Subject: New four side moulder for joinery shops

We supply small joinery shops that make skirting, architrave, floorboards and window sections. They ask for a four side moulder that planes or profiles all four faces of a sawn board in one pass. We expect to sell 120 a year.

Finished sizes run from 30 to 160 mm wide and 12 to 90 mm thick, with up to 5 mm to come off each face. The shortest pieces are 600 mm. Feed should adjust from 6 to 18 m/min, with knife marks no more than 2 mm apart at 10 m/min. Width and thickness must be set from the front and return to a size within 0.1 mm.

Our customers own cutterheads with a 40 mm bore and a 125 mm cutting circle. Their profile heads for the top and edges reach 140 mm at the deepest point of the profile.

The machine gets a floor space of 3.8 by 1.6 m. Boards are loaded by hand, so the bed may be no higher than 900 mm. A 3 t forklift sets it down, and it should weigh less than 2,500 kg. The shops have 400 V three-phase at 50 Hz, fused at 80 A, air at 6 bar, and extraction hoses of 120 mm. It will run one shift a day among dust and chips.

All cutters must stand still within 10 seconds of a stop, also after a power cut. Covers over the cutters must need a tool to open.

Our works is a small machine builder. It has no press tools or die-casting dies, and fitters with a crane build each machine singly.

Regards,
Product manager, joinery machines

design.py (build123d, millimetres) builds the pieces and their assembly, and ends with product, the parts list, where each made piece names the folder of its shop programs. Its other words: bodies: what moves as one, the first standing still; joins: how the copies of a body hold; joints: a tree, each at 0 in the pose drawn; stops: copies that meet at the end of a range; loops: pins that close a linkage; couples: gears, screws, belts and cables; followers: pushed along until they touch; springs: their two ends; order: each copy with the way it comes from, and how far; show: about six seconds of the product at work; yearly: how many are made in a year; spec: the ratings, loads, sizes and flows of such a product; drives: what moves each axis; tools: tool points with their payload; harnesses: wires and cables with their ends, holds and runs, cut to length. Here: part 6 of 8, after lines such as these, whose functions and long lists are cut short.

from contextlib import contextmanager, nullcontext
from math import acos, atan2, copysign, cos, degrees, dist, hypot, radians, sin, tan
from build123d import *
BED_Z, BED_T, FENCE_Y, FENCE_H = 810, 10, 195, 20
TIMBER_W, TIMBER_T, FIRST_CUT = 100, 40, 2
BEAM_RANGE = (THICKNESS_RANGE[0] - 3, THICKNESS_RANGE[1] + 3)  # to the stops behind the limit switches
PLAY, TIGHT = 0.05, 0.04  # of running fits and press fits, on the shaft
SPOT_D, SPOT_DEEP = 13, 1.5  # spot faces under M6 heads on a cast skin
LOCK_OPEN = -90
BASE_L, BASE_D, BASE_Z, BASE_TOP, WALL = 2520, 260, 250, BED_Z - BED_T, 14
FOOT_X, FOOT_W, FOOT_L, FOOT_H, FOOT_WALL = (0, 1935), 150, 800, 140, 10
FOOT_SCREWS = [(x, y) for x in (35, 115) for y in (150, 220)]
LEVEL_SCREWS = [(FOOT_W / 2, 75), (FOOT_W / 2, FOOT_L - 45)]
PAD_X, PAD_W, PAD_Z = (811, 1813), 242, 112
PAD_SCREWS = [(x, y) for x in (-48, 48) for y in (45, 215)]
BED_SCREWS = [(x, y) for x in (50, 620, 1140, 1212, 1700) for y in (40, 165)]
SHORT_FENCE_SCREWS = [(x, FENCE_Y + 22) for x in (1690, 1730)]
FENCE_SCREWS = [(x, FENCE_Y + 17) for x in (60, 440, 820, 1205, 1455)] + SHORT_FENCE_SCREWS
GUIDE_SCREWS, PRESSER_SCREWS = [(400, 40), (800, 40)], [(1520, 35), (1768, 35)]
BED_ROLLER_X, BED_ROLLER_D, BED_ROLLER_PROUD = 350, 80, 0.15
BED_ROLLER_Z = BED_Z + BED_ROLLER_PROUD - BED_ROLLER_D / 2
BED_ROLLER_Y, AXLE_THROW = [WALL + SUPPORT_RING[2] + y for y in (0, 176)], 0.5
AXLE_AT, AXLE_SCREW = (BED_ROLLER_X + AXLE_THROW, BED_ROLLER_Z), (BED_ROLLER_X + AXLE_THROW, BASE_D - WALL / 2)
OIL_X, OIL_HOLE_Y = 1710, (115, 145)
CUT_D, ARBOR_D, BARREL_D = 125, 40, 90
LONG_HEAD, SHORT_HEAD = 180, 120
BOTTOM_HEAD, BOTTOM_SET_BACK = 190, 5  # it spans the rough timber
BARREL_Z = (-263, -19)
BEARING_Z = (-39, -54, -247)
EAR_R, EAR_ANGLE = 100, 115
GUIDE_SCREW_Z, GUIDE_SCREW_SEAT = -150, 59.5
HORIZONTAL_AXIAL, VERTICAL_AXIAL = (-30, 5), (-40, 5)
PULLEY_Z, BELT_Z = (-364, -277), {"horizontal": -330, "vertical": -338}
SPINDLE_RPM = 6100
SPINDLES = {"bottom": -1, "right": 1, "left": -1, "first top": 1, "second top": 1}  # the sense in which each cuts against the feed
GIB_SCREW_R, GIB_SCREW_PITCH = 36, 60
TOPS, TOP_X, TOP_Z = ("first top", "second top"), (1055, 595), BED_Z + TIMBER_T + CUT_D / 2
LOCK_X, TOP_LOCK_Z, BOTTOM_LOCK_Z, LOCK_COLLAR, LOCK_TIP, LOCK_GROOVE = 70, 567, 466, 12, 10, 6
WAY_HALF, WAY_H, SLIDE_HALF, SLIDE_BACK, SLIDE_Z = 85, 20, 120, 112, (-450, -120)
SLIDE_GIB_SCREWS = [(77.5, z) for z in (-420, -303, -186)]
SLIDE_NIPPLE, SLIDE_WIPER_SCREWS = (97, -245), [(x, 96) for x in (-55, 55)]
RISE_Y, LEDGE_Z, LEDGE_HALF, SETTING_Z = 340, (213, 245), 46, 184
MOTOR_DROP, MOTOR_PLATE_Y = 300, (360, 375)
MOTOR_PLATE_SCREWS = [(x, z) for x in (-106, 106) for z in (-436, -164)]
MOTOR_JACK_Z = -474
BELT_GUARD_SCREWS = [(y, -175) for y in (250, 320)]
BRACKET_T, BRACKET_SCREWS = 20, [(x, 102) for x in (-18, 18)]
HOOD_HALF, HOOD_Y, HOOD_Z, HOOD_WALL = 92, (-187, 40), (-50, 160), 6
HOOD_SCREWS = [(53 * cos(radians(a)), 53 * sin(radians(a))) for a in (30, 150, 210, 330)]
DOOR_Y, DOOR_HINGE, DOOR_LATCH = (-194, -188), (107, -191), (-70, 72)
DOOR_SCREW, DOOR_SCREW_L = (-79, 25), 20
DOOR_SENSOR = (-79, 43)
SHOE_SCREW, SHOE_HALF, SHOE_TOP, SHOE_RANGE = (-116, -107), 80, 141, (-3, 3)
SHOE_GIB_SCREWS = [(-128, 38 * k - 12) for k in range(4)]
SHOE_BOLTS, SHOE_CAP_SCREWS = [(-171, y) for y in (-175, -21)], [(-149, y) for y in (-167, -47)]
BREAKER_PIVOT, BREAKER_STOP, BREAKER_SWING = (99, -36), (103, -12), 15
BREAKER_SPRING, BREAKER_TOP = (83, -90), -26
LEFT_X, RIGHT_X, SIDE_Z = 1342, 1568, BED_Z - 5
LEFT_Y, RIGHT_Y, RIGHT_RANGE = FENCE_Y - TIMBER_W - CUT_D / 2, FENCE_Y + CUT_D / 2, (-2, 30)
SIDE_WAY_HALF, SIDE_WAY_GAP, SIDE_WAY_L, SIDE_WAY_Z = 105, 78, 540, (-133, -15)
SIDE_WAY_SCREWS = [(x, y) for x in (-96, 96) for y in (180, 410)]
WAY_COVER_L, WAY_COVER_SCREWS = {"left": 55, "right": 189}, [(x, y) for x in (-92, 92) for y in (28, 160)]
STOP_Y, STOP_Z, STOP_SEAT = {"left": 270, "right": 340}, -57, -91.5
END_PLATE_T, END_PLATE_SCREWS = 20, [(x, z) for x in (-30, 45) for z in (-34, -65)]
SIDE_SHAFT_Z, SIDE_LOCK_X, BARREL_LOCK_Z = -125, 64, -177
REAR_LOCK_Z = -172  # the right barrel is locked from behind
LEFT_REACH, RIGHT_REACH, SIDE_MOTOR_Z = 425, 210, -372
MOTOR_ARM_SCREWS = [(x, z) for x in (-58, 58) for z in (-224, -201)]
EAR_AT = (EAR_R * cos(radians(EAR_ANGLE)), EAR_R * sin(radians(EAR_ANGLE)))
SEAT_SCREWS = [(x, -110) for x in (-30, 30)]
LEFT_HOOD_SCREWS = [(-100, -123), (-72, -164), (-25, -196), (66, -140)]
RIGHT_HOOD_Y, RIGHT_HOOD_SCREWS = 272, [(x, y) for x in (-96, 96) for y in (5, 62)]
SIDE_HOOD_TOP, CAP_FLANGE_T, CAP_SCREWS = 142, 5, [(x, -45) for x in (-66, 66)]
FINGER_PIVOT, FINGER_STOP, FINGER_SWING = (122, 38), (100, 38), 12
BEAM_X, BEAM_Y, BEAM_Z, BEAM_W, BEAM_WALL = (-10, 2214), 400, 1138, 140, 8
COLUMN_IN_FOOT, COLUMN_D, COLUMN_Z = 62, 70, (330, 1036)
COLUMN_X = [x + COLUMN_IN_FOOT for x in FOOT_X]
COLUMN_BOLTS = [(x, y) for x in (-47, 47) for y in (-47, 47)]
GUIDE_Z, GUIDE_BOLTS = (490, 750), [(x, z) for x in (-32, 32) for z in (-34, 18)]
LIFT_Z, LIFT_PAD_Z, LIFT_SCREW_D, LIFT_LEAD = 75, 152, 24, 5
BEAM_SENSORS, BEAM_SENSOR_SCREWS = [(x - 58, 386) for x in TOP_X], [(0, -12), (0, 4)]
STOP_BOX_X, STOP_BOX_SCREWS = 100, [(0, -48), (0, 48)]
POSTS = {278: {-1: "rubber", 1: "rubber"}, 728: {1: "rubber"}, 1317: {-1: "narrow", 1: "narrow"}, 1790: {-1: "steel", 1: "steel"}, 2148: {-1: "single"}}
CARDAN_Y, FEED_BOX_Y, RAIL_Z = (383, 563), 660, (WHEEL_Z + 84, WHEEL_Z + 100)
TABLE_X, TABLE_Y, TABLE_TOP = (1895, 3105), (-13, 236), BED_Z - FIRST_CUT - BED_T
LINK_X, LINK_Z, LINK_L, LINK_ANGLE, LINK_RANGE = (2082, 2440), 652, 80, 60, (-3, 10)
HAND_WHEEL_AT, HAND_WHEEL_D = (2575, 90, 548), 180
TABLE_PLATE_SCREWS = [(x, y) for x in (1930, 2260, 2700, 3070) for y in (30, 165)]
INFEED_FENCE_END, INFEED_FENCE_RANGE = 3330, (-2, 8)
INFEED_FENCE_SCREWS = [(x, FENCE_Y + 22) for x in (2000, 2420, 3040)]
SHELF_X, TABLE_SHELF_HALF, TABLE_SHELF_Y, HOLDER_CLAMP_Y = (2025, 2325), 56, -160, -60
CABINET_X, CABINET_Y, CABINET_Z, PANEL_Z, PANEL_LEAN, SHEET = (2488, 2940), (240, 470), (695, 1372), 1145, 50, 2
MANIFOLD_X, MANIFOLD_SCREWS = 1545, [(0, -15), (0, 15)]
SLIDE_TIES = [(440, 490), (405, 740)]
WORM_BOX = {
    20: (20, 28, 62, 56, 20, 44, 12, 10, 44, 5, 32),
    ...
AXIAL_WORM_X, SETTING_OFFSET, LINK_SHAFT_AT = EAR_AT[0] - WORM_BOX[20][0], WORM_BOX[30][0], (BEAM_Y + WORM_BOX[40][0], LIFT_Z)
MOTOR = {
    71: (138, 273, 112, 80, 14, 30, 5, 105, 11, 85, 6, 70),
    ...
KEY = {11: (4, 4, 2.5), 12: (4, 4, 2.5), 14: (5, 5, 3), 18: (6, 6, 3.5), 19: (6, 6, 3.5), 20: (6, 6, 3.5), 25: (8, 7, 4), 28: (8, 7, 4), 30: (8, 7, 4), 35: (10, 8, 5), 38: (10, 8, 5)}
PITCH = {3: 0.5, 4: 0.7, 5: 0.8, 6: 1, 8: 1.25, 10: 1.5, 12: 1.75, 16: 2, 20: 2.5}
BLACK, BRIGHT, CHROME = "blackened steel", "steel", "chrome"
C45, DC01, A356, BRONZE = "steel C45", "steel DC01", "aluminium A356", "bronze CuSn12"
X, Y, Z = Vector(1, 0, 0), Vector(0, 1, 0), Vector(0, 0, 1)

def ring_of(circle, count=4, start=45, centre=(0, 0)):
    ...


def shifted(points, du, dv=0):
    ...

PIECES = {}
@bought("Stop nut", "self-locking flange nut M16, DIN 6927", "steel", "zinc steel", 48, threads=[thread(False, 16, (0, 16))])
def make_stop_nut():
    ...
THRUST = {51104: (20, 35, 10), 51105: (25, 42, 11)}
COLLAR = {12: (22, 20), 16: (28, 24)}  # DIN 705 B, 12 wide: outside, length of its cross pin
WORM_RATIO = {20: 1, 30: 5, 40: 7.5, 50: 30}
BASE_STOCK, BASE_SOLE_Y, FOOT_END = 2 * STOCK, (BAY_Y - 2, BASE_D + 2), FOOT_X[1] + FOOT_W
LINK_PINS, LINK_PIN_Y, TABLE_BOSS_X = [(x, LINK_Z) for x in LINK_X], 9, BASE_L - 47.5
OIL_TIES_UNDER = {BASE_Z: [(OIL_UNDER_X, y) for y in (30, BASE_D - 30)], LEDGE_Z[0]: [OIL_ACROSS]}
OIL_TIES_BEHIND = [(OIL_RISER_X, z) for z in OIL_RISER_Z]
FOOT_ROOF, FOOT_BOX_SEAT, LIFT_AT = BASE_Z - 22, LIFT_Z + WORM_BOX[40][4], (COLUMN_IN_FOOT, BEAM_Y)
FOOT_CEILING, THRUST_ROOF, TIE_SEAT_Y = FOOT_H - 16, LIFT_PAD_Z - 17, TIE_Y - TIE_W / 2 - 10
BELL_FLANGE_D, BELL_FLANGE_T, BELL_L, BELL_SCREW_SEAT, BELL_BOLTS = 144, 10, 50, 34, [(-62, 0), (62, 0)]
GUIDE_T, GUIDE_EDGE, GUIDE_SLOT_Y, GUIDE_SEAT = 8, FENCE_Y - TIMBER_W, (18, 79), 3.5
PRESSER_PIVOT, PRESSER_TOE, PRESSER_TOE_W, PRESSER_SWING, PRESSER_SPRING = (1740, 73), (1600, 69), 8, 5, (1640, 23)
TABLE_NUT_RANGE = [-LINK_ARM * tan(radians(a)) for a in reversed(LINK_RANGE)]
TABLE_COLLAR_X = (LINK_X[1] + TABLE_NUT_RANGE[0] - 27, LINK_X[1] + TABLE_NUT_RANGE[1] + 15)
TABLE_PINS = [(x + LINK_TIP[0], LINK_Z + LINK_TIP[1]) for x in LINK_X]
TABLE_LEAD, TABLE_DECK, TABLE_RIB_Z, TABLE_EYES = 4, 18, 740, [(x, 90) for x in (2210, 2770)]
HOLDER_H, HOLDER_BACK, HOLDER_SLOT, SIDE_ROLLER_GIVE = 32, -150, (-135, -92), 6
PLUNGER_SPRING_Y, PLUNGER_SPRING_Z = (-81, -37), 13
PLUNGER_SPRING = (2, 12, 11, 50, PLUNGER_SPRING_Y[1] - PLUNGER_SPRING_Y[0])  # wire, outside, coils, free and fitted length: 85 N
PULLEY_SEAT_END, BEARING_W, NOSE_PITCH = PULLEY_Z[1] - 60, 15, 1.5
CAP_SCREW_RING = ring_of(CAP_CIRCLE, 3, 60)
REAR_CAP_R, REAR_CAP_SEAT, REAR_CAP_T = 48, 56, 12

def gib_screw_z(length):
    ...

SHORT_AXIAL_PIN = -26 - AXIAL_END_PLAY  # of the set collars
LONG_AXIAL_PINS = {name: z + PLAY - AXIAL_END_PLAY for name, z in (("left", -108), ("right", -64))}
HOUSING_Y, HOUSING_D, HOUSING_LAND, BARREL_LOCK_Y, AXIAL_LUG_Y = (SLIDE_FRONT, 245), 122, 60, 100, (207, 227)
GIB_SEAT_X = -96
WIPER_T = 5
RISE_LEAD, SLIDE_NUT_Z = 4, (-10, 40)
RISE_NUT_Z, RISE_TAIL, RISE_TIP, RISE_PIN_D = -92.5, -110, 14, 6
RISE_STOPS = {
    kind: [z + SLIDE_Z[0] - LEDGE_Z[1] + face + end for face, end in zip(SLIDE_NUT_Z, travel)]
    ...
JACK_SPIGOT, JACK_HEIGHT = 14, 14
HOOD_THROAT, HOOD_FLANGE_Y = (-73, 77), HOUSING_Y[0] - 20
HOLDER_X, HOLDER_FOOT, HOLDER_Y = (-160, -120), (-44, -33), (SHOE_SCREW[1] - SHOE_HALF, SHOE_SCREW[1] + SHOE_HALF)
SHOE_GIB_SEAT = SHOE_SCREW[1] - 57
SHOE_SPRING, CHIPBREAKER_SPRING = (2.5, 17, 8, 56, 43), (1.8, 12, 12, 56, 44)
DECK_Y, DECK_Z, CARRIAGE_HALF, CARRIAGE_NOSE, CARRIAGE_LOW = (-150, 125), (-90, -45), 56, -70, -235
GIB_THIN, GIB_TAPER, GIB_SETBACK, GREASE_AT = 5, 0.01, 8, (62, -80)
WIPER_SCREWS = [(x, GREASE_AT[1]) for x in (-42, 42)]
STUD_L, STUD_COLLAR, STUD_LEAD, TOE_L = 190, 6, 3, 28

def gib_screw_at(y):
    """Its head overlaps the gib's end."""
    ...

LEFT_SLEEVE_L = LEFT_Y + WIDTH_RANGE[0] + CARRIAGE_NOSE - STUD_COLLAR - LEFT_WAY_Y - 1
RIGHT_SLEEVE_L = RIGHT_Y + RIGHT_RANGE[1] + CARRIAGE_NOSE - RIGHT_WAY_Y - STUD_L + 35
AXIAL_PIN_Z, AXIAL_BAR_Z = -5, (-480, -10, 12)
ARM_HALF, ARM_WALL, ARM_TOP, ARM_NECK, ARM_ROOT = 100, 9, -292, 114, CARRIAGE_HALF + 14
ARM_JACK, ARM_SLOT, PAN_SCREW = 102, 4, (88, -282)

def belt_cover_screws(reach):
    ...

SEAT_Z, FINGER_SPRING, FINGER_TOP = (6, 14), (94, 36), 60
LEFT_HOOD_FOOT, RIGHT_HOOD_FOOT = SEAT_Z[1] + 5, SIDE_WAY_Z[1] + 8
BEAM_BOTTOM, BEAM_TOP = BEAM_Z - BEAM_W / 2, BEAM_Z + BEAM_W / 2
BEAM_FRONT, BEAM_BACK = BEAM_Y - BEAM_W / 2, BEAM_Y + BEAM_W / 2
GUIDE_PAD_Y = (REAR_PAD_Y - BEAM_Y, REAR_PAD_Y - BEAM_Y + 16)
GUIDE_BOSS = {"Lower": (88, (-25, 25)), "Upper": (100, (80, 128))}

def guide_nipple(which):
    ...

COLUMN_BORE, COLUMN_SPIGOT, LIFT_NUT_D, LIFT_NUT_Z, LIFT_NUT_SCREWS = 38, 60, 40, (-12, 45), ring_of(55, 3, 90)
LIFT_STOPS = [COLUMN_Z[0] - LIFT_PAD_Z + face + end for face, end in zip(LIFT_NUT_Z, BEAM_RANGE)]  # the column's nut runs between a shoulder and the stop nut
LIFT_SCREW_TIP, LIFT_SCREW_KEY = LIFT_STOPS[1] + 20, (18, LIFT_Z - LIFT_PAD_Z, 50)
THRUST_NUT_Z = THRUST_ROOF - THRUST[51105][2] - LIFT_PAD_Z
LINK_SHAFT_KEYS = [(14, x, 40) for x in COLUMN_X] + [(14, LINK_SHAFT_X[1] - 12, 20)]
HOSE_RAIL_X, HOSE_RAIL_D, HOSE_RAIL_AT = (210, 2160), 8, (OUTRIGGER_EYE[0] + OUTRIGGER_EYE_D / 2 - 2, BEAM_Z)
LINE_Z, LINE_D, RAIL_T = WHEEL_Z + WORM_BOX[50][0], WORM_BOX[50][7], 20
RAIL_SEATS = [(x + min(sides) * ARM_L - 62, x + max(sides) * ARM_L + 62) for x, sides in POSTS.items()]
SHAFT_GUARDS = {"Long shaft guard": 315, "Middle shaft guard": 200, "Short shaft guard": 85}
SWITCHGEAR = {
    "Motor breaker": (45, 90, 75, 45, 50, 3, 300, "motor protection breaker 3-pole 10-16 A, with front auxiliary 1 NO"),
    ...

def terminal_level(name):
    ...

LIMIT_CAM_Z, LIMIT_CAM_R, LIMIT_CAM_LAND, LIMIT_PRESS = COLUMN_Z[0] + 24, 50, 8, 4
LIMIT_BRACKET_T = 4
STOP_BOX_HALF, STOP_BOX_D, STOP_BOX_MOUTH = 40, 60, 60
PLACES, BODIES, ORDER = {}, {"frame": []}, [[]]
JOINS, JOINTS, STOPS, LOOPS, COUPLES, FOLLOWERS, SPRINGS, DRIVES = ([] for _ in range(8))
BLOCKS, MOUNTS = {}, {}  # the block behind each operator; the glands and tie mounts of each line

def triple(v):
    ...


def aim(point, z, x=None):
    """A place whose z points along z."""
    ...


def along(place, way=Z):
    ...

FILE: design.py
def put(name, place, body="frame"):
    PLACES.setdefault(name, []).append(place)
    BODIES.setdefault(body, []).append(f"{name}-{len(PLACES[name])}")
    return BODIES[body][-1]


def place_of(copy):
    name, _, number = copy.rpartition("-")
    return PLACES[name][int(number) - 1]


def terminals_at(copy, side):
    """The middle of the upper (1) or lower (-1) terminals of a device on a rail."""
    name = copy.rpartition("-")[0]
    return place_of(copy).position + Vector(0, terminal_level(name), side * SWITCHGEAR[name][1] / 2)


def step(copies, *path):
    """path: straight moves from their place outward."""
    ORDER[-1].append({"put": copies, **({"path": [triple(move) for move in path]} if path else {})})
    return copies


def fit(name, place, body="frame", *path):
    return step([put(name, place, body)], *path)[0]


@contextmanager
def group(name, *path):
    ORDER.append([])
    yield
    steps = ORDER.pop()
    ORDER[-1].append({"group": name, "steps": steps})
    step([f"@{name}"], *path)


def standard(name, sold_as, **more):
    PIECES[name] = {"bought": sold_as, **more}
    return name


SCREW_KINDS = {"Cap screw": "ISO4762", "Hex bolt": "ISO4017", "Button screw": "ISO7380", "Sunk screw": "ISO10642", "Set screw": "ISO4026"}


def screws(kind, d, length, frame, way, points, at, body="frame", travel=None, then=()):
    """A pattern of screws whose heads point along way and bear at that coordinate of frame."""
    name = standard(f"{kind} M{d}x{length}", f"{SCREW_KINDS[kind]} M{d}x{length}", finish=BLACK if kind in ("Cap screw", "Set screw") else "zinc steel")
    places = [frame * aim((at, u, v) if way.X else (u, at, v) if way.Y else (u, v, at), way) for u, v in points]
    return step([put(name, place, body) for place in places], along(frame, way) * (travel or length + 2), *then)


NUT_KINDS = {"Nut": "ISO4032", "Lock nut": "ISO7040"}


def nuts(d, places, body, travel=30, kind="Nut"):
    return step([put(standard(f"{kind} M{d}", f"{NUT_KINDS[kind]} M{d}"), place, body) for place in places], along(places[0]) * travel)


def spring_pin(d, length, place, body, pressed_in, *path):
    name = standard(f"Spring pin {d}x{length}", f"slotted spring pin ISO 8752 {d} x {length}, heavy duty", material="spring steel", finish=BLACK)
    pin = fit(name, place, body, *path or [along(place) * -(length + 2)])
    JOINS.append([pin, pressed_in, "press"])
    return pin


def key(d, middle, length, place, body, *then):
    width, high, deep = KEY[d]
    name = standard(f"Key {width}x{high}x{length}", f"round-ended key DIN 6885, {width}x{high}x{length}", material=C45, finish=BRIGHT)
    fit(name, place * Pos(d / 2 - deep, 0, middle), body, along(place, X) * 10, *then)


def keyed(name, place, body, keys, *path):
    """A shaft that goes in with its keys, each (diameter, middle, length)."""
    with group(f"{name} {len(PLACES.get(name, [])) + 1}".lower(), *path):
        shaft = fit(name, place, body)
        for sizes in keys:
            key(*sizes, place, body)
    return shaft


def bearing(number, place, inner, outer, way):
    """inner and outer: the body of each ring, and the copy it is pressed to, if any."""
    sold_as = {"bought": "sealed spindle bearing 7008 C P4, 40 x 68 x 15, greased, matched pair", "material": "bearing steel 100Cr6"} if number == 7008 else {"bought": f"BEARING {number}"}
    rings = []
    for part, (body, seat) in (("inner", inner), ("outer", outer)):
        PIECES[f"Bearing {number} {part}"] = sold_as
        rings.append(put(f"Bearing {number} {part}", place, body))
        JOINS.extend([[rings[-1], seat, "press"]] if seat else [])
    return step(rings, way)


def thrust_bearing(number, place, body, travel=30):
    hole, outside, high = THRUST[number]
    names = [standard(f"Thrust {number} {part}", f"banded ball thrust bearing, {hole} x {outside} x {high}, greased", material="bearing steel 100Cr6", grams=hole) for part in ("seat", "runner")]
    step([put(names[0], place), put(names[1], place * Pos(0, 0, high / 2), body)], along(place) * travel)


def set_collar(d, place, body, *path):
    return fit(standard(f"Set collar {d} mm", f"set collar with cross hole DIN 705 B {d}", material="steel", finish=BLACK), place, body, *path)


def pin_collar(d, collar, body, shaft, *path):
    length = COLLAR[d][1]
    spring_pin(4, length, place_of(collar) * aim((length / 2, 0, 6), -X), body, shaft, *path)


def jack(place, body, seat, reach):
    """A post with a bolt that pushes along the post's y, as far as reach."""
    JOINS.append([fit("Jack post", place, body, along(place) * 15), seat, "press"])
    screws("Hex bolt", 8, 45, place, -Y, [(0, JACK_HEIGHT)], reach - 45, body, reach + 12)


def joint(name, kind, on, at, axis, travel=None, **more):
    """The body that it moves has the same name."""
    JOINTS.append({"name": name, "type": kind, "on": on, "moves": name, "at": triple(at), "axis": triple(axis), **({"range": list(travel)} if travel else {}), **more})
    return name


def spin(name, on, place, **more):
    return joint(name, "hinge", on, place.position, along(place), **more)


def stops(name, travel, *between):
    STOPS.extend({"joint": name, "at": end, "between": list(between)} for end in travel)


def couple(follows, drive, between, **more):
    COUPLES.append({"follows": follows, "drive": drive, "between": between, **more})


def lead_screw(screw, slide, lead, between, sense=1):
    """The screw's hinge follows the slide that it moves."""
    couple(screw, slide, between, ratio=-sense * 360 / lead)


def spring(name, place, length, low, high, *path):
    copy = fit(name, place, low, *path)
    SPRINGS.append({"copy": copy, "from": [low, triple(place.position)], "to": [high, triple((place * Pos(0, 0, length)).position)]})


def in_place(name, place, body, how="wound"):
    ORDER[-1].append({"put": [put(name, place, body)], "in_place": how})
    return BODIES[body][-1]


def motor(name, place, on, rotor, *path):
    return step([put(f"{name} case", place, on), put(f"{name} shaft", place, rotor)], *path)


def worm_box(name, place, on, output, worm_place, worm, *path):
    return step([put(f"{name} case", place, on), put(f"{name} output", place, output), put(f"{name} worm", worm_place, worm)], *path)


def counter(place, body):
    with group(f"{body} counter", along(place) * 75):
        step([put("Counter case", place), put("Counter hub", place, body)])
        screws("Set screw", 5, 5, place, X, [(0, 36.5)], 15 - PLAY / 2, body)


def door_latch(name, place, body, door):
    fit(name, place, body, along(place) * 28)
    ORDER[-1][-1]["turn"] = {"at": triple(place.position), "axis": triple(along(place)), "angle": 90}
    spin(body, door, place)


def hanging(point, lean):
    """The place of a lever on the machine's front."""
    return aim(point, -Y, (sin(radians(lean)), 0, -cos(radians(lean))))


def lock(name, place, *pressed):
    """Its thread is left-handed, so that it opens away from what stands to its right."""
    joint(name, "screw", "frame", place.position, -Y, (LOCK_OPEN, 0), pitch=-PITCH[12], holds_by=list(pressed))  # a quarter turn frees it, and no stop ends its opening
    stops(name, [0], *pressed)
    return {name: LOCK_OPEN}


HERE = Location()


def fit_lift_motor(bell):
    drive = aim(bell.position + X * BELL_L, -X, Z)
    with group("lift motor", X * 70):
        DRIVES.append({"joint": "beam", "by": motor("Lift motor", drive, "frame", "link shaft"), "rated": 18000, "peak": 36000, "speed": 3.8, "brake": False})
        fit("Lift coupling", drive, "link shaft", -X * 40)
        screws("Set screw", 6, 6, drive, Y, [(0, 15)], 13, "link shaft", 12)
        fit("Lift motor bell", bell, "frame", -X * 60)
        screws("Cap screw", 6, 25, bell, -Z, ring_of(MOTOR[71][9]), BELL_SCREW_SEAT, travel=70)
    screws("Hex bolt", 8, 20, bell, Z, BELL_BOLTS, BELL_FLANGE_T)


def fit_frame():
    fit("Base", HERE)
    seats = [aim((*p, z), -Z, way) for (z, points), way in zip(OIL_TIES_UNDER.items(), (Y, X)) for p in points] + [aim((x, BASE_D, z), Y, Z) for x, z in OIL_TIES_BEHIND]
    MOUNTS["oil"] = [fit("Stud tie mount", seat, "frame", along(seat) * 25) for seat in seats]
    link = aim((0, *LINK_SHAFT_AT), X, Z)
    spin("link shaft", "frame", link)
    lift_screws = []
    for k, name, path in ((1, "Infeed foot", [-Z * 300]), (0, "Outfeed foot", [-X * 300])):
        foot, axis, screw = Pos(FOOT_X[k], 0, 0), aim((COLUMN_X[k], BEAM_Y, LIFT_PAD_Z), Z, -Y), f"lift screw {k + 1}"
        spin(screw, "frame", axis)
        with group(name.lower(), *path):
            fit(name, foot)
            step([put("Levelling foot", foot * Pos(*p)) for p in LEVEL_SCREWS], -Z * 35)
            thrust_bearing(51105, axis, screw)
            lift_screws.insert(0, fit("Lift screw", axis, screw, Z * 140))
            thrust_bearing(51105, axis * aim((0, 0, THRUST_ROOF - LIFT_PAD_Z), -Z), screw, 140)
            fit("Thrust nut", axis * aim((0, 0, THRUST_NUT_Z), -Z), screw, -Z * 140)
            key(*LIFT_SCREW_KEY, axis, screw, -Z * 140)
            _, output, worm = worm_box("Lift box", axis * Pos(0, 0, LIFT_SCREW_KEY[1]), "frame", screw, link * Pos(0, 0, COLUMN_X[k]), "link shaft", -Z * 140)
            screws("Cap screw", 6, 50, axis, Z, ring_of(75), 0)
            if k:
                keyed("Link shaft", link, "link shaft", LINK_SHAFT_KEYS, -X * 200)
                fit("Link shaft guard", link * Pos(0, 0, COLUMN_X[0] + WORM_BOX[40][3] / 2 + 0.5), "frame", -X * 2000)
                couple("link shaft", screw, [worm, output], ratio=WORM_RATIO[40], unit=True)
                fit_lift_motor(aim((FOOT_END, *LINK_SHAFT_AT), X))
        screws("Cap screw", 12, 40, foot, -Z, FOOT_SCREWS, FOOT_ROOF, travel=260)
    for name, x in zip(("Fork pad", "Counter pad"), PAD_X):
        fit(name, Pos(x, 0, 0), "frame", -Y * 280)
        screws("Cap screw", 12, 40, Pos(x, 0, 0), -Z, PAD_SCREWS, FOOT_ROOF, travel=160)
    return lift_screws


def fit_bed_roller():
    axle, (front, back) = aim((BED_ROLLER_X, 0, BED_ROLLER_Z), Y), BED_ROLLER_Y
    body = spin("bed roller", "frame", axle)
    with group("bed roller", Z * 100):
        roller = fit("Bed roller", axle, body)
        for z, way in ((front, -Y), (back - 12, Y)):
            bearing(6004, axle * Pos(0, 0, z), ("frame", None), (body, roller), way * 20)
    fit("Support ring", axle * Pos(0, 0, WALL), "frame", Z * 100)
    fit("Roller axle", axle, "frame", Y * 280)  # pushed home by hand against bearings and ring, then locked
    screws("Set screw", 6, 16, HERE, Z, [AXLE_SCREW], BED_ROLLER_Z + (24 - PLAY) / 2 + 16, travel=25)


def fit_infeed_table():
    table, lever, link = "infeed table", "table height", "table link"
    joint(lever, "hinge", "frame", (LINK_X[1], 130, LINK_Z), Y, LINK_RANGE)
    joint(link, "hinge", "frame", (LINK_X[0], 130, LINK_Z), Y)
    joint(table, "hinge", lever, (TABLE_PINS[1][0], 130, TABLE_PINS[1][1]), Y)
    LOOPS.append({"between": [table, link], "at": [TABLE_PINS[0][0], 130, TABLE_PINS[0][1]], "axis": [0, 1, 0]})
    nut_at, screw_at = (LINK_X[1], *HAND_WHEEL_AT[1:]), aim((BASE_L, *HAND_WHEEL_AT[1:]), X)
    joint("table nut", "slide", "frame", nut_at, X, TABLE_NUT_RANGE)
    wheel = spin("hand wheel", "frame", screw_at)
    LOOPS.append({"between": [lever, "table nut"], "at": list(nut_at), "axis": [0, 1, 0], "type": "slot", "along": [0, 0, 1]})

    fit("Table link", Pos(LINK_X[0], 0, LINK_Z), link, Z * 120)
    with group("table lever", Z * 200):
        fit("Table lever link", Pos(LINK_X[1], 0, LINK_Z), lever)
        nut = fit("Table nut", aim(nut_at, X, Z), "table nut", -Z * 40)
    JOINS.extend([fit("Base pin", aim((x, LINK_PIN_Y, LINK_Z), Y), "frame", Y * 270), "Base-1", "press"] for x in LINK_X)
    screws("Hex bolt", 12, 25, HERE, -Y, [(LINK_X[0], LINK_Z)], 0)
    inner = set_collar(16, aim((TABLE_COLLAR_X[1], *HAND_WHEEL_AT[1:]), X), wheel, -Z * 45, Y * 200)
    screw = fit("Table screw", screw_at, wheel, X * 150)
    outer = set_collar(16, aim((TABLE_COLLAR_X[0], *HAND_WHEEL_AT[1:]), X), wheel, -X * 30, Y * 200)
    for end, collar in zip(LINK_RANGE, (inner, outer)):
        pin_collar(16, collar, wheel, screw, Y * 200)
        stops(lever, [end], nut, collar)
    lead_screw(wheel, "table nut", TABLE_LEAD, [screw, nut])
    fit("Hand wheel", aim(HAND_WHEEL_AT, X), wheel, X * 40)
    spring_pin(5, 36, aim((HAND_WHEEL_AT[0] + 10, HAND_WHEEL_AT[1] - 18, HAND_WHEEL_AT[2]), Y), wheel, screw)

    casting = fit("Infeed table", HERE, table, Z * 150)
    JOINS.extend([fit("Table pin", aim((x, 0, z), Y), table, Y * 260), casting, "press"] for x, z in TABLE_PINS)
    top = TABLE_TOP + BED_T
    fit("Table plate", Pos(0, 0, top), table, Z * 40)
    screws("Sunk screw", 8, 25, HERE, Z, TABLE_PLATE_SCREWS, top, table)
    bar = fit("Infeed fence", Pos(0, 0, top), "infeed fence", Z * 40)
    clamps = screws("Cap screw", 8, 35, HERE, Z, INFEED_FENCE_SCREWS, top + FENCE_H - 9, table)
    joint("infeed fence", "slide", table, (*INFEED_FENCE_SCREWS[1], top), Y, INFEED_FENCE_RANGE, holds_by=[clamps[1], bar])
    stops("infeed fence", INFEED_FENCE_RANGE, bar, clamps[1])
    for k, x in enumerate(SHELF_X, 1):
        place = Pos(x, FENCE_Y - TIMBER_W - 35, top)
        body = joint(f"side plunger {k}", "slide", table, place.position, -Y, (0, SIDE_ROLLER_GIVE))
        with group(f"roller holder {k}", Z * 40):
            plunger = fit("Roller plunger", place, body)
            spring("Plunger spring", place * aim((0, PLUNGER_SPRING_Y[0], PLUNGER_SPRING_Z), Y), PLUNGER_SPRING[-1], table, body, -Y * 20)
            holder = fit("Roller holder", place, table, Z * 40)
            fit("Side roller", place * Pos(0, 0, 1), spin(f"side roller {k}", body, place), -Z * 30)
            JOINS.append([fit("Roller stud", place * Pos(0, 0, 1), body, -Z * 40), plunger, "press"])
        stops(body, (0, SIDE_ROLLER_GIVE), plunger, holder)
        fit("Holder lever", Location((x, HOLDER_CLAMP_Y, top + HOLDER_H), (0, 0, 160)), table, Z * 50)


def fit_cartridge(name, place, head, axial, *path):
    """Barrel, spindle and bearings, built aside; gives the barrel, the rear cap and the pulley."""
    barrel_body, spindle_body = f"{name} axial", f"{name} spindle"
    joint(barrel_body, "slide", f"{name} slide", place.position, along(place), axial)
    spin(spindle_body, barrel_body, place)
    out = along(place)
    with group(f"{name} cartridge", *path):
        shaft = fit(f"{'Short' if head == SHORT_HEAD else 'Long'} {'left-hand ' * (SPINDLES[name] < 0)}spindle", place, spindle_body)
        fit("Front cap", place * Pos(0, 0, BARREL_Z[1]), barrel_body, out * -340)
        for z in BEARING_Z[:2]:
            bearing(7008, place * Pos(0, 0, z), (spindle_body, shaft), (barrel_body, None), out * -330)
        fit("Bearing sleeve", place * Pos(0, 0, BEARING_Z[2] + BEARING_W), spindle_body, out * -300)
        barrel = fit("Barrel", place, barrel_body, out * -330)
        fit("Wave spring", place * Pos(0, 0, BEARING_Z[2] + BEARING_W), barrel_body, out * -120)
        bearing(6008, place * Pos(0, 0, BEARING_Z[2]), (spindle_body, shaft), (barrel_body, None), out * -120)
        fit("Bearing lock nut", place * Pos(0, 0, BEARING_Z[2] - 14), spindle_body, out * -100)
        screws("Cap screw", 5, 12, place, Z, CAP_SCREW_RING, BARREL_Z[1] + 3, barrel_body, 30)
        cap = fit("Rear cap", place * Pos(0, 0, BARREL_Z[0]), barrel_body, out * -100)
        screws("Cap screw", 5, 16, place, -Z, CAP_SCREW_RING, BARREL_Z[0] + 5 - REAR_CAP_T, barrel_body)
        key(30, PULLEY_Z[1] - 30, 45, place, spindle_body)
        pulley = fit("Spindle pulley", place * Pos(0, 0, PULLEY_Z[1]), spindle_body, out * -70)
        fit("Small end washer", place * aim((0, 0, PULLEY_SEAT_END), -Z), spindle_body, out * -40)
        screws("Cap screw", 10, 25, place, -Z, [(0, 0)], PULLEY_SEAT_END - 6, spindle_body, 55)
    return barrel, cap, pulley


def fit_head(name, place, length):
    """On a spindle that turns right-handed about its z, the head goes on the other way round; the others have a left-hand nut."""
    sense = SPINDLES[name]
    body, size, out = f"{name} spindle", {LONG_HEAD: "Long", BOTTOM_HEAD: "Bottom", SHORT_HEAD: "Short"}[length], along(place)
    head = place * Location((0, 0, length), (180, 0, 0)) if sense > 0 else place
    with group(f"{name} head", out * (length + 80)):
        fit(f"{size} cutterhead", head, body)
        pockets = [head * Rot(0, 0, 90 * k) for k in range(4)]
        for k, pocket in enumerate(pockets, 1):
            with group(f"{name} knife {k}", out * (length + 5)):
                JOINS.append([fit(f"{size} knife gib", pocket, body), fit(f"{size} knife", pocket, body, along(pocket, Y) * 10), "clamp"])  # by the gib screws
            screws("Set screw", 8, 16, pocket, -Y, [(GIB_SCREW_R, z) for z in gib_screw_z(length)], -13, body, 60)
    fit("Tool spacer", place * Pos(0, 0, length), body, out * 50)
    fit("Tool nut" if sense > 0 else "Left-hand tool nut", place * Pos(0, 0, length + 10), body, out * 40)


def fit_spindle_motor(name, kind, place, kilowatts, *path):
    rotor = spin(f"{name} rotor", f"{name} slide", place)
    torque = round(0.98 * 9550 * kilowatts / SPINDLE_RPM, 1)
    DRIVES.append({"joint": f"{name} spindle", "by": motor(kind, place, f"{name} slide", rotor, *path), "rated": torque, "peak": 2.2 * torque, "speed": 6 * SPINDLE_RPM, "brake": True})


def fit_motor_pulley(name, place, large):
    rotor, out, end = f"{name} rotor", along(place), MOTOR[132 if large else 112][5] + 1
    pulley = fit("Large motor pulley" if large else "Side motor pulley", place, rotor, *([out * (end + 5)] if large else [out * 90, Y * 240]))
    fit("Large end washer" if large else "Small end washer", place * Pos(0, 0, end), rotor, out * 10)
    screws("Hex bolt", 12 if large else 10, 25, place, Z, [(0, 0)], end + 6, rotor)
    return pulley


def fit_carriage(unit, body):
    """With its gib and wipers."""
    carriage = fit("Carriage", unit, body)
    fit("Carriage gib", unit, body, X * 20)
    fit("Grease nipple", unit * aim((0, DECK_Y[1], GREASE_AT[1]), Y), body, Y * 10)
    for y, way in zip(DECK_Y, (-Y, Y)):
        x, z = gib_screw_at(y)
        fit("Gib screw", unit * aim((x, y - way.Y * GIB_SETBACK, z), way), body, way * 30)
        fit("Carriage wiper", unit * Pos(0, min(y, y + way.Y * WIPER_T), 0), body, way * 20)
        screws("Button screw", 5, 12, unit, way, WIPER_SCREWS, y + way.Y * WIPER_T, body)
    return carriage


def fit_side_unit(name, x, y, way_y, reach, travel):
    side, body = name.capitalize(), f"{name} slide"
    unit, way = Pos(x, y, SIDE_Z), Pos(x, way_y, SIDE_Z)
    ear, crank = unit * Pos(*EAR_AT, DECK_Z[1]), way * aim((0, 0, SIDE_SHAFT_Z), -Y)
    screw_body, sleeve_body = spin(f"{name} axial screw", body, ear), spin(f"{name} crank", "frame", crank)
    axial_crank = way * aim((AXIAL_WORM_X, 0, SIDE_SHAFT_Z), -Y)
    with group(f"{name} unit", Y * 560):
        with group(f"{name} carriage"):
            carriage = fit_carriage(unit, body)
            stud = fit("Carriage screw", unit * aim((0, CARRIAGE_NOSE, SIDE_SHAFT_Z), -Y), body, -Y * 25)
            screw = fit("Long axial screw", ear, screw_body, Z * 280)
            if name == "left":
                worm_place = unit * aim((AXIAL_WORM_X, EAR_AT[1], SIDE_SHAFT_Z), -Y)
                spin("left axial crank", "frame", axial_crank)
                joint("left axial worm", "slide", "left axial crank", worm_place.position, Y, travel)
                LOOPS.append({"between": [body, "left axial worm"], "at": triple(worm_place.position), "axis": [0, 1, 0]})
                key(12, -80, 20, ear, screw_body)
                _, output, worm = worm_box("Axial box", unit * Pos(*EAR_AT, SIDE_SHAFT_Z), body, screw_body, worm_place, "left axial worm", -Z * 220)
                screws("Cap screw", 5, 30, unit, Z, ring_of(44, 2, centre=EAR_AT), SIDE_SHAFT_Z + 42, body, 75)
                couple("left axial crank", screw_body, [worm, output], ratio=WORM_RATIO[20], unit=True)
                pin_collar(12, set_collar(12, ear * aim((0, 0, LONG_AXIAL_PINS[name] - 6), Z, Y), screw_body, -Z * 220), screw_body, screw, Y * 60)
            else:
                collar = place_of(fit("Axial collar", ear * Pos(0, 0, LONG_AXIAL_PINS[name]), screw_body, -Z * 220))
                spring_pin(4, 20, collar * aim((0, 10, 0), -Y), screw_body, screw, Y * 60)
            arm = fit(f"{side} motor arm", unit, body, -Z * 200)
            screws("Cap screw", 10, 30, unit, Y, MOTOR_ARM_SCREWS, ARM_ROOT, body)
            barrel, cap, pulley = fit_cartridge(name, unit * Rot(0, 0, EAR_ANGLE), SHORT_HEAD, VERTICAL_AXIAL, -Z * 400)
            guide = fit("Guide screw", unit * aim((GUIDE_SCREW_SEAT, 0, GUIDE_SCREW_Z), X), body, X * 30)
            pad = unit * (aim((0, -BARREL_D / 2, BARREL_LOCK_Z), -Y) if name == "left" else aim((0, BARREL_D / 2, REAR_LOCK_Z), Y))
            fit("Lock pad", pad, body, along(pad) * 25)
            if name == "right":
                screws("Hex bolt", 12, 20, pad, Z, [(0, 0)], 25, body)
            drive = unit * Pos(0, reach, SIDE_MOTOR_Z)
            fit_spindle_motor(name, "Side motor", drive, 5.5, -Z * 80)
            screws("Cap screw", 8, 20, drive, Z, ring_of(130), 8, body)
            jack(drive * aim((0, -ARM_JACK, 0), -Z, -X), body, arm, ARM_JACK - MOTOR[112][7] / 2)
            driver = fit_motor_pulley(name, drive, False)
            couple(f"{name} rotor", f"{name} spindle", [driver, pulley], belt=in_place(f"{side} belt", unit * Location((0, 0, BELT_Z["vertical"]), (0, 0, 90)), body))
            fit(f"{side} belt cover", unit, body, Z * 10, Y * 60)
            screws("Button screw", 5, 10, unit, Z, belt_cover_screws(reach), ARM_TOP + SHEET, body)
            fit("Pulley pan", unit, body, -Z * 14, -Y * 30, -Z * 200)
            for s in (-1, 1):
                screws("Button screw", 5, 10, unit, X * s, [PAN_SCREW], s * (ARM_HALF + SHEET), body)
        fit("Side way", way, "frame", -Y * 480)
        stop = fit("Guide screw", way * aim((STOP_SEAT, STOP_Y[name], STOP_Z), -X), "frame", -X * 40)
    screws("Cap screw", 8, 120, way, Z, SIDE_WAY_SCREWS, SIDE_WAY_Z[1] - 14)
    if name == "left":
        bar = fit("Barrel lock rod", pad * Pos(0, 0, 5), body, -Y * 120)
        fit("Barrel lever", pad * Location((0, 0, 205), (0, 0, -90)), body, -Y * 20)
        spring_pin(3, 16, pad * aim((8, 0, 209), -X), body, bar)
        with group("axial shaft", -Y * 500):
            head = fit("Axial shaft", axial_crank, "left axial crank")
            fit("Axial bar", axial_crank, "left axial crank", Y * 30)
            spring_pin(4, 24, axial_crank * aim((0, -12, AXIAL_PIN_Z), Y), "left axial crank", head)
    hook = way * aim((SIDE_LOCK_X, 0, SIDE_SHAFT_Z), -Y)
    with group(f"{name} hook", -Y * 40):
        JOINS.append([fit("Hook", hook), fit("Hook bolt", hook, "frame", Y * 120), "press"])
    with group(f"{name} sleeve", -Y * 300):
        sleeve = fit(f"{side} setting sleeve", crank, sleeve_body)
        nut = fit("Sleeve nut", crank * Pos(0, 0, -(LEFT_SLEEVE_L if name == "left" else RIGHT_SLEEVE_L)), sleeve_body, Y * 35)
        JOINS.append([nut, sleeve, "press"])
    fit(f"{side} end plate", way, "frame", -Y * 100)
    screws("Cap screw", 10, 25, way, -Y, END_PLATE_SCREWS, -9, travel=40)
    fit(f"{side} way cover", way * Pos(0, 0, SIDE_WAY_Z[1]), "frame", Z * 30)
    screws("Button screw", 5, 10, way, Z, [p for p in WAY_COVER_SCREWS if p[1] < WAY_COVER_L[name]], SIDE_WAY_Z[1] + SHEET)
    counter(crank * Pos(0, 0, END_PLATE_T), sleeve_body)
    if name == "left":
        counter(axial_crank * Pos(0, 0, END_PLATE_T), "left axial crank")
    spacer = fit("Long lever sleeve", hook * Pos(0, 0, END_PLATE_T), "frame", -Y * 70)
    handle = hanging((hook * Pos(0, 0, END_PLATE_T + 45)).position, 4)
    lever = fit("Lock lever", handle, f"{name} lock", -Y * 25)
    joint(body, "slide", "frame", unit.position, Y, travel, after=lock(f"{name} lock", handle, lever, spacer))
    stops(body, travel, carriage, stop)
    stops(f"{name} axial", VERTICAL_AXIAL, barrel, guide)
    lead_screw(sleeve_body, body, STUD_LEAD, [nut, stud], -1)
    lead_screw(screw_body, f"{name} axial", PITCH[12], [screw, cap])


def fit_horizontal_unit(name, x, z, travel, lock_z, lean):
    top, body = name != "bottom", f"{name} slide"
    kind, front = ("Top", -BRACKET_T) if top else ("Bottom", 0)
    unit, rise = Pos(x, FENCE_Y, z), Pos(x, RISE_Y, LEDGE_Z[1])
    crank = aim((x - SETTING_OFFSET, front, SETTING_Z), -Y)
    rise_body, crank_body = spin(f"{name} rise screw", "frame", rise), spin(f"{name} crank", "frame", crank)

    _, output, worm = worm_box("Setting box", Pos(x, RISE_Y, SETTING_Z), "frame", rise_body, aim((x - SETTING_OFFSET, RISE_Y, SETTING_Z), -Y), crank_body, -Z * 20)
    screws("Cap screw", 6, 40, rise, Z, ring_of(65, 2, 0), 0)  # the box rides on the screw: these take only its torque
    thrust_bearing(51104, rise, rise_body)
    screw = keyed(f"{kind} rise screw", rise, rise_body, [(14, SETTING_Z - LEDGE_Z[1], 40)], Z * 130)
    nuts(12, [rise * aim((0, 0, RISE_NUT_Z), -Z)], rise_body, 20, "Lock nut")
    keyed(f"{kind} setting shaft", crank, crank_body, [(11, front - RISE_Y, 25)], -Y * 420)
    couple(crank_body, rise_body, [worm, output], ratio=WORM_RATIO[30], unit=True)
    if top:
        fit("Counter bracket", Pos(x - SETTING_OFFSET, 0, SETTING_Z), "frame", -Y * 100)
        screws("Cap screw", 8, 20, Pos(x - SETTING_OFFSET, 0, SETTING_Z), -Y, BRACKET_SCREWS, -9, travel=35)
    counter(crank if top else crank * Rot(0, 0, 90), crank_body)

    head, back = (LONG_HEAD, 0) if top else (BOTTOM_HEAD, BOTTOM_SET_BACK)
    axial_range = [end + back for end in HORIZONTAL_AXIAL]
    spindle_at, ear = unit * aim((0, back, 0), -Y, -X), unit * aim((-EAR_R, AXIAL_LUG_Y[0], 0), -Y, Z)
    screw_body = spin(f"{name} axial screw", body, ear)
    with group(f"{name} slide", Z * 560):
        slide = fit("Slide", unit, body)
        if top:
            MOUNTS[body] = [fit_tie_mount(slide, (x - SLIDE_HALF, *p), -X, Z, body) for p in SLIDE_TIES]
        nut = fit("Slide nut", Pos(x, RISE_Y, z + SLIDE_Z[0]), body, -Z * 50)
        JOINS.append([nut, slide, "press"])
        fit("Slide gib", unit, body, -Z * 340)
        screws("Set screw", 8, 35, unit, -X, SLIDE_GIB_SCREWS, GIB_SEAT_X - 35, body)
        nuts(8, [unit * aim((-SLIDE_HALF, *p), -X, Z) for p in SLIDE_GIB_SCREWS], body, 15)
        fit("Slide wiper", unit * Pos(0, 0, SLIDE_Z[0]), body, -Z * 20)
        screws("Button screw", 5, 12, unit, -Z, SLIDE_WIPER_SCREWS, SLIDE_Z[0] - WIPER_T, body)
        fit("Grease nipple", unit * aim((SLIDE_HALF, *SLIDE_NIPPLE), X), body, X * 10)
        axial = fit("Short axial screw", ear, screw_body, -Y * 115)
        pin_collar(12, set_collar(12, ear * Pos(0, 0, SHORT_AXIAL_PIN - 6), screw_body, Y * 90), screw_body, axial)
        barrel, cap, pulley = fit_cartridge(name, spindle_at, head, axial_range, Y * 480)
        guide = fit("Guide screw", unit * aim((GUIDE_SCREW_SEAT, -GUIDE_SCREW_Z, 0), X), body, X * 30)
        fit("Lock pad", unit * Pos(0, BARREL_LOCK_Y, BARREL_D / 2), body, Z * 30)
        screws("Hex bolt", 12, 20, unit, Z, [(0, BARREL_LOCK_Y)], BARREL_D / 2 + 25, body)
    pin = spring_pin(RISE_PIN_D, 32, rise * aim((16, 0, RISE_STOPS[kind][1] + RISE_PIN_D / 2), -X), rise_body, screw, X * 40, Z * 60, X * 150)
    handle = hanging((x + LOCK_X, -LOCK_COLLAR, lock_z), lean)
    with group(f"{name} lock", -Y * 300):
        bar = fit("Slide lock rod", handle * aim((0, 0, -LOCK_COLLAR), -Z), f"{name} lock")
        fit("Short lever sleeve", handle * aim((0, 0, 0), -Z), f"{name} lock", -Y * 35)
        fit("Rod lever", handle, f"{name} lock", -Y * 25)
        spring_pin(4, 20, handle * aim((0, -10, 5), Y), f"{name} lock", bar)
    joint(body, "slide", "frame", unit.position, Z, travel, after=lock(f"{name} lock", handle, bar, slide))
    with group(f"{name} motor plate", Y * 60):
        plate = fit("Motor plate", unit * Pos(0, MOTOR_PLATE_Y[0], -MOTOR_DROP), body)
        jack(unit * aim((0, MOTOR_PLATE_Y[0], MOTOR_JACK_Z), -Y), body, plate, SLIDE_Z[0] - MOTOR_JACK_Z)
    screws("Cap screw", 10, 30, unit, Y, MOTOR_PLATE_SCREWS, MOTOR_PLATE_Y[1], body)
    drive = unit * aim((0, MOTOR_PLATE_Y[1], -MOTOR_DROP), -Y, -X)
    with group(f"{name} motor", Y * 120):
        fit_spindle_motor(name, f"{kind} motor", drive, 7.5 if top else 5.5)
        driver = fit_motor_pulley(name, drive, True)
    for s in (-1, 1):
        screws("Hex bolt", 12, 30, drive, -Z, [p for p in ring_of(265) if s * p[0] < 0], -14, body, then=[X * s * 50, Y * 420])
    couple(f"{name} rotor", f"{name} spindle", [driver, pulley], belt=in_place("Horizontal belt", unit * aim((0, -BELT_Z["horizontal"], 0), -Y, -Z), body))
    with group(f"{name} belt guard", Z * 55, Y * 180):
        JOINS.append([fit("Belt guard", unit, body), fit("Belt guard back", unit, body, Y * 20), "weld"])
    for s in (-1, 1):
        screws("Button screw", 6, 12, unit, X * s, BELT_GUARD_SCREWS, s * (SLIDE_HALF + SHEET), body)
    stops(body, travel[:1], nut, screw)
    stops(body, travel[1:], nut, pin)
    stops(f"{name} axial", axial_range, barrel, guide)
    lead_screw(rise_body, body, RISE_LEAD, [screw, nut])
    lead_screw(screw_body, f"{name} axial", PITCH[12], [axial, cap])
    return spindle_at


def fit_top_hood(name, x):
    unit, body = Pos(x, FENCE_Y, TOP_Z), f"{name} slide"
    breaker, shoe, knob, door, latch, keeper = (f"{name} {part}" for part in ("chipbreaker", "shoe", "shoe knob", "door", "latch", "door screw"))
    pivot = unit * aim((BREAKER_PIVOT[0], HOOD_Y[0], BREAKER_PIVOT[1]), Y)
    with group(f"{name} hood", -Y * 320):
        hood = fit("Top hood", unit, body)
        spring("Chipbreaker spring", unit * Pos(*BREAKER_SPRING, -44), 44, breaker, body, -Z * 60)
        finger = fit("Chipbreaker", unit, breaker, -Z * 70)
        JOINS.append([fit("Chipbreaker pin", pivot, body, -Y * 210), hood, "press"])
        pin = spring_pin(6, 20, unit * aim((BREAKER_STOP[0], HOOD_Y[0], BREAKER_STOP[1]), Y), body, hood)
        fit("Door sensor", unit * aim((DOOR_SENSOR[0], HOOD_Y[0], DOOR_SENSOR[1]), -Y), body, -Y * 50)
        fit("Shoe holder", unit, shoe, -Z * 200)
        fit("Shoe gib", unit, shoe, -Z * 170)
        screws("Set screw", 6, 30, unit, -Y, SHOE_GIB_SCREWS, SHOE_GIB_SEAT - 30, shoe)
        nuts(6, [unit * aim((x, HOLDER_Y[0] + 1, z), -Y) for x, z in SHOE_GIB_SCREWS], shoe, 12)
    screws("Cap screw", 8, 35, unit, -Y, HOOD_SCREWS, HOOD_FLANGE_Y, body, 300)
    spin(breaker, body, pivot, travel=(0, BREAKER_SWING))
    stops(breaker, (0, BREAKER_SWING), finger, pin)
    fit_head(name, unit * aim((0, 0, 0), -Y, -X), LONG_HEAD)

    collar = unit * Pos(*SHOE_SCREW, SHOE_TOP)
    screw = fit("Shoe screw", collar, knob, Z * 55, -X * 100)
    holder = fit("Shoe cap", unit * Pos(0, 0, SHOE_TOP), shoe, Z * 72, -X * 80)
    screws("Sunk screw", 8, 25, unit, Z, SHOE_CAP_SCREWS, SHOE_TOP + 12, shoe)
    fit("Pressure shoe", unit, shoe, -Y * 220)
    screws("Hex bolt", 8, 25, unit, Z, SHOE_BOLTS, HOLDER_FOOT[1], shoe)
    spring("Shoe spring", collar * Pos(0, 0, 12), 43, shoe, knob, Z * 60)
    fit("Shoe knob", collar * Pos(0, 0, 55), knob, Z * 18)
    spring_pin(3, 16, collar * aim((0, -8, 59), Y), knob, screw)
    joint(knob, "screw", body, collar.position, Z, [360 * t / PITCH[10] for t in SHOE_RANGE], pitch=PITCH[10])
    joint(shoe, "slide", body, collar.position, Z, SHOE_RANGE)  # the range in use: the screw goes further, and the shoe also gives against its spring
    FOLLOWERS.append({"joint": shoe, "between": [holder, screw], "toward": -1})

    hinge, turn = unit * Pos(*DOOR_HINGE, 0), unit * aim((DOOR_LATCH[0], DOOR_Y[0], DOOR_LATCH[1]), -Y)
    leaf = fit("Hood door", unit, door, -Y * 60)
    spring_pin(6, 40, hinge * aim((0, 0, 41), -Z), body, hood)
    door_latch("Door latch", turn, latch, door)
    seat, undone = place_of(screws("Button screw", 6, DOOR_SCREW_L, unit, -Y, [DOOR_SCREW], DOOR_Y[0] + SPOT_DEEP, keeper)[0]), 360 * DOOR_SCREW_L / PITCH[6]
    joint(keeper, "screw", body, seat.position, -Y, (0, undone), pitch=PITCH[6], comes_out=True)  # the door opens only with a key
    spin(door, body, hinge, travel=(0, 90), after={latch: 90, keeper: undone}, holds_by="hand")
    stops(door, [90], leaf, hood)

def fit_bed():
    for name in ("Outfeed bed plate", "Centre bed plate"):
        fit(name, Pos(0, 0, BED_Z), "frame", Z * 170)
    screws("Sunk screw", 8, 25, HERE, Z, BED_SCREWS, BED_Z)
    fit("Oil fitting", aim((OIL_X, BASE_D, BED_Z - BED_T / 2), Y), "frame", Y * 10)
    fit("Main fence", Pos(0, FENCE_Y, BED_Z), "frame", Z * 30)
    bar, slant = fit("Short fence", Pos(0, FENCE_Y, BED_Z), "short fence", Z * 30), X + Y
    clamp, travel = screws("Cap screw", 8, 35, HERE, Z, FENCE_SCREWS, BED_Z + FENCE_H - 9, travel=50)[-1], [move * slant.length for move in INFEED_FENCE_RANGE]
    joint("short fence", "slide", "frame", (*SHORT_FENCE_SCREWS[-1], BED_Z), slant.normalized(), travel, holds_by=[clamp, bar])
    stops("short fence", travel, bar, clamp)
    bed = Pos(0, 0, BED_Z)
    fit("Outfeed guide", bed, "frame", Z * 30)
    body = spin("presser shoe", "frame", bed * Pos(*PRESSER_PIVOT, 2), travel=(0, PRESSER_SWING))
    with group("side presser", Z * 30):
        plate = fit("Side presser", bed)
        spring("Chipbreaker spring", bed * aim((*PRESSER_SPRING, 6), Y), CHIPBREAKER_SPRING[-1], "frame", body, Y * 70)
        shoe = fit("Presser shoe", bed, body, -Z * 20)
        spring_pin(5, GUIDE_T, bed * aim((*PRESSER_PIVOT, GUIDE_T), -Z), "frame", plate)
    stops(body, (0, PRESSER_SWING), shoe, plate)
    screws("Button screw", 8, 12, HERE, Z, GUIDE_SCREWS + PRESSER_SCREWS, BED_Z + GUIDE_SEAT, travel=25)


def fit_side_hoods():
    left, right, body, finger = Pos(LEFT_X, LEFT_Y, SIDE_Z), Pos(RIGHT_X, RIGHT_HOOD_Y, SIDE_Z), "left slide", "left chipbreaker"
    seat = fit("Hood seat", left, body, Z * 200)
    screws("Cap screw", 10, 30, left, Z, SEAT_SCREWS, DECK_Z[1] + 14, body, 80)
    pin = spring_pin(6, 20, left * aim((*FINGER_STOP, SEAT_Z[0] + 20), -Z), body, seat)
    spring("Chipbreaker spring", left * aim((FINGER_SPRING[0], -10, FINGER_SPRING[1]), Y), 44, body, finger, Y * 6, Z * 40)
    shoe = fit("Side chipbreaker", left, finger, Z * 60)
    JOINS.append([fit("Side chipbreaker pin", left * Pos(*FINGER_PIVOT, 0), body, Z * 70), seat, "press"])
    spin(finger, body, left * Pos(*FINGER_PIVOT, 30), travel=(0, FINGER_SWING))
    stops(finger, (0, FINGER_SWING), shoe, pin)
    for name, hood, on, y, turn, feet, foot_top in (("left", left, body, LEFT_Y, 0, LEFT_HOOD_SCREWS, LEFT_HOOD_FOOT), ("right", right, "frame", RIGHT_Y, 180, RIGHT_HOOD_SCREWS, RIGHT_HOOD_FOOT)):
        fit_head(name, Pos(hood.position.X, y, SIDE_Z), SHORT_HEAD)
        fit(f"{name.capitalize()} hood", hood, on, Z * 180)
        screws("Cap screw", 6, 12 if name == "left" else 20, hood, Z, feet, foot_top, on)
        cap = hood * Location((0, 0, SIDE_HOOD_TOP), (0, 0, turn))
        fit("Hood cap", cap, on, Z * 60)
        screws("Cap screw", 6, 16, cap, Z, CAP_SCREWS, CAP_FLANGE_T - SPOT_DEEP, on)


def fit_beam(lift_screws):
    joint("beam", "slide", "frame", (COLUMN_X[0], BEAM_Y, BEAM_Z), Z, BEAM_RANGE)
    cam = Pos(COLUMN_X[0], BEAM_Y, LIMIT_CAM_Z)
    fit("Limit cam", cam, "beam", Z * 130)
    for k, x in enumerate(COLUMN_X):
        foot, screw = Pos(x, BEAM_Y, COLUMN_Z[0]), f"lift screw {k + 1}"
        nut = fit("Lift nut", foot, "beam", Z * 170)
        stops("beam", BEAM_RANGE[:1], nut, lift_screws[k])
        stops("beam", BEAM_RANGE[1:], nut, fit("Stop nut", Pos(x, BEAM_Y, LIFT_PAD_Z + LIFT_STOPS[1]), screw, Z * 30))
        for which, z in zip(GUIDE_BOSS, GUIDE_Z):
            fit(f"{which} column guide", Pos(x, BEAM_Y, z), "frame", Z * 60)
            if (k, which) == (0, "Lower"):
                fit("Limit bracket", Pos(x, BEAM_Y, 0), "frame", X * 60)
                screws("Cap screw", 10, 35, Pos(x, BEAM_Y, z), Y, GUIDE_BOLTS[2:], GUIDE_PAD_Y[1] + LIMIT_BRACKET_T)
                screws("Cap screw", 10, 30, Pos(x, BEAM_Y, z), Y, GUIDE_BOLTS[:2], GUIDE_PAD_Y[1])
            else:
                screws("Cap screw", 10, 30, Pos(x, BEAM_Y, z), Y, GUIDE_BOLTS, GUIDE_PAD_Y[1])
            fit("Grease nipple", Pos(x, BEAM_Y, z) * aim((0, *guide_nipple(which)), Y), "frame", Y * 10)
        with group(f"column {k + 1}", Z * 580):
            JOINS.append([fit("Column", foot, "beam"), fit("Column flange", Pos(x, BEAM_Y, COLUMN_Z[1]), "beam", Z * 20), "weld"])
        screws("Cap screw", 6, 25, foot, -Z, LIFT_NUT_SCREWS, LIFT_NUT_Z[0], "beam")
        lead_screw(screw, "beam", LIFT_LEAD, [lift_screws[k], nut])
    screws("Set screw", 6, 16, cam, Y, [(0, 0)], (COLUMN_D - PLAY) / 2 + 16, "beam")
    with group("beam", Y * 30, Z * 400):
        beam = fit("Beam", Pos(0, BEAM_Y, BEAM_Z), "beam")
        welded = [fit("Beam pad", Pos(x, BEAM_Y, BEAM_BOTTOM - 16), "beam", -Z * 20) for x in COLUMN_X]
        welded += [fit("Beam cap", Pos(x, BEAM_Y, BEAM_Z), "beam", way * 20) for x, way in ((BEAM_X[0], -X), (BEAM_X[1] - 4, X))]
        outriggers = [fit("Outrigger", Pos(x, 0, 0), "beam", Y * 20) for x in POSTS]
        hose_rail = fit("Hose rail", Pos(0, *HOSE_RAIL_AT), "beam", -Y * 10, -X * 1900)
        JOINS.extend([hose_rail, piece, "weld"] for piece in outriggers)
        rail = fit("Gearbox rail", Pos(0, FEED_BOX_Y, 0), "beam", -Z * 20)
        for (_, left), (right, _) in zip(RAIL_SEATS, RAIL_SEATS[1:]):
            name = next(name for name, length in SHAFT_GUARDS.items() if length < right - left)
            JOINS.append([fit(name, Pos((left + right) / 2, FEED_BOX_Y, RAIL_Z[1] - RAIL_T), "beam", -Z * 20), rail, "weld"])
        welded.append(fit("Feed guard plate", Pos(BEAM_X[1], 0, 0), "beam", X * 20))
        JOINS.extend([[piece, beam, "weld"] for piece in welded + outriggers] + [[piece, rail, "weld"] for piece in outriggers + welded[-1:]])
    screws("Hex bolt", 10, 30, HERE, -Z, [p for x in COLUMN_X for p in shifted(COLUMN_BOLTS, x, BEAM_Y)], COLUMN_Z[1], "beam")
    MOUNTS["air"] = [fit_tie_mount("Beam-1", (BEAM_X[1] - 25, BEAM_Y + 35, BEAM_BOTTOM), -Z, X, "beam")]
    manifold = Pos(MANIFOLD_X, BEAM_BACK, BEAM_Z)
    fit("Air manifold", manifold, "beam", Y * 30)
    screws("Cap screw", 5, 35, manifold, Y, MANIFOLD_SCREWS, 28, "beam")
    for at in BEAM_SENSORS:
        fit("Beam sensor", Pos(*at, BEAM_BOTTOM), "beam", -Y * 80)
        screws("Cap screw", 4, 25, Pos(*at, BEAM_BOTTOM), -Z, BEAM_SENSOR_SCREWS, -18, "beam", 36, [-Y * 80])
    box = Pos(STOP_BOX_X, BEAM_BACK, BEAM_Z)
    fit("Stop box", box, "beam", Y * 30)
    screws("Cap screw", 5, 12, box, Y, STOP_BOX_SCREWS, 4, "beam")
    fit("Emergency stop", box * aim((0, STOP_BOX_D, 0), Y), "beam", Y * 25)
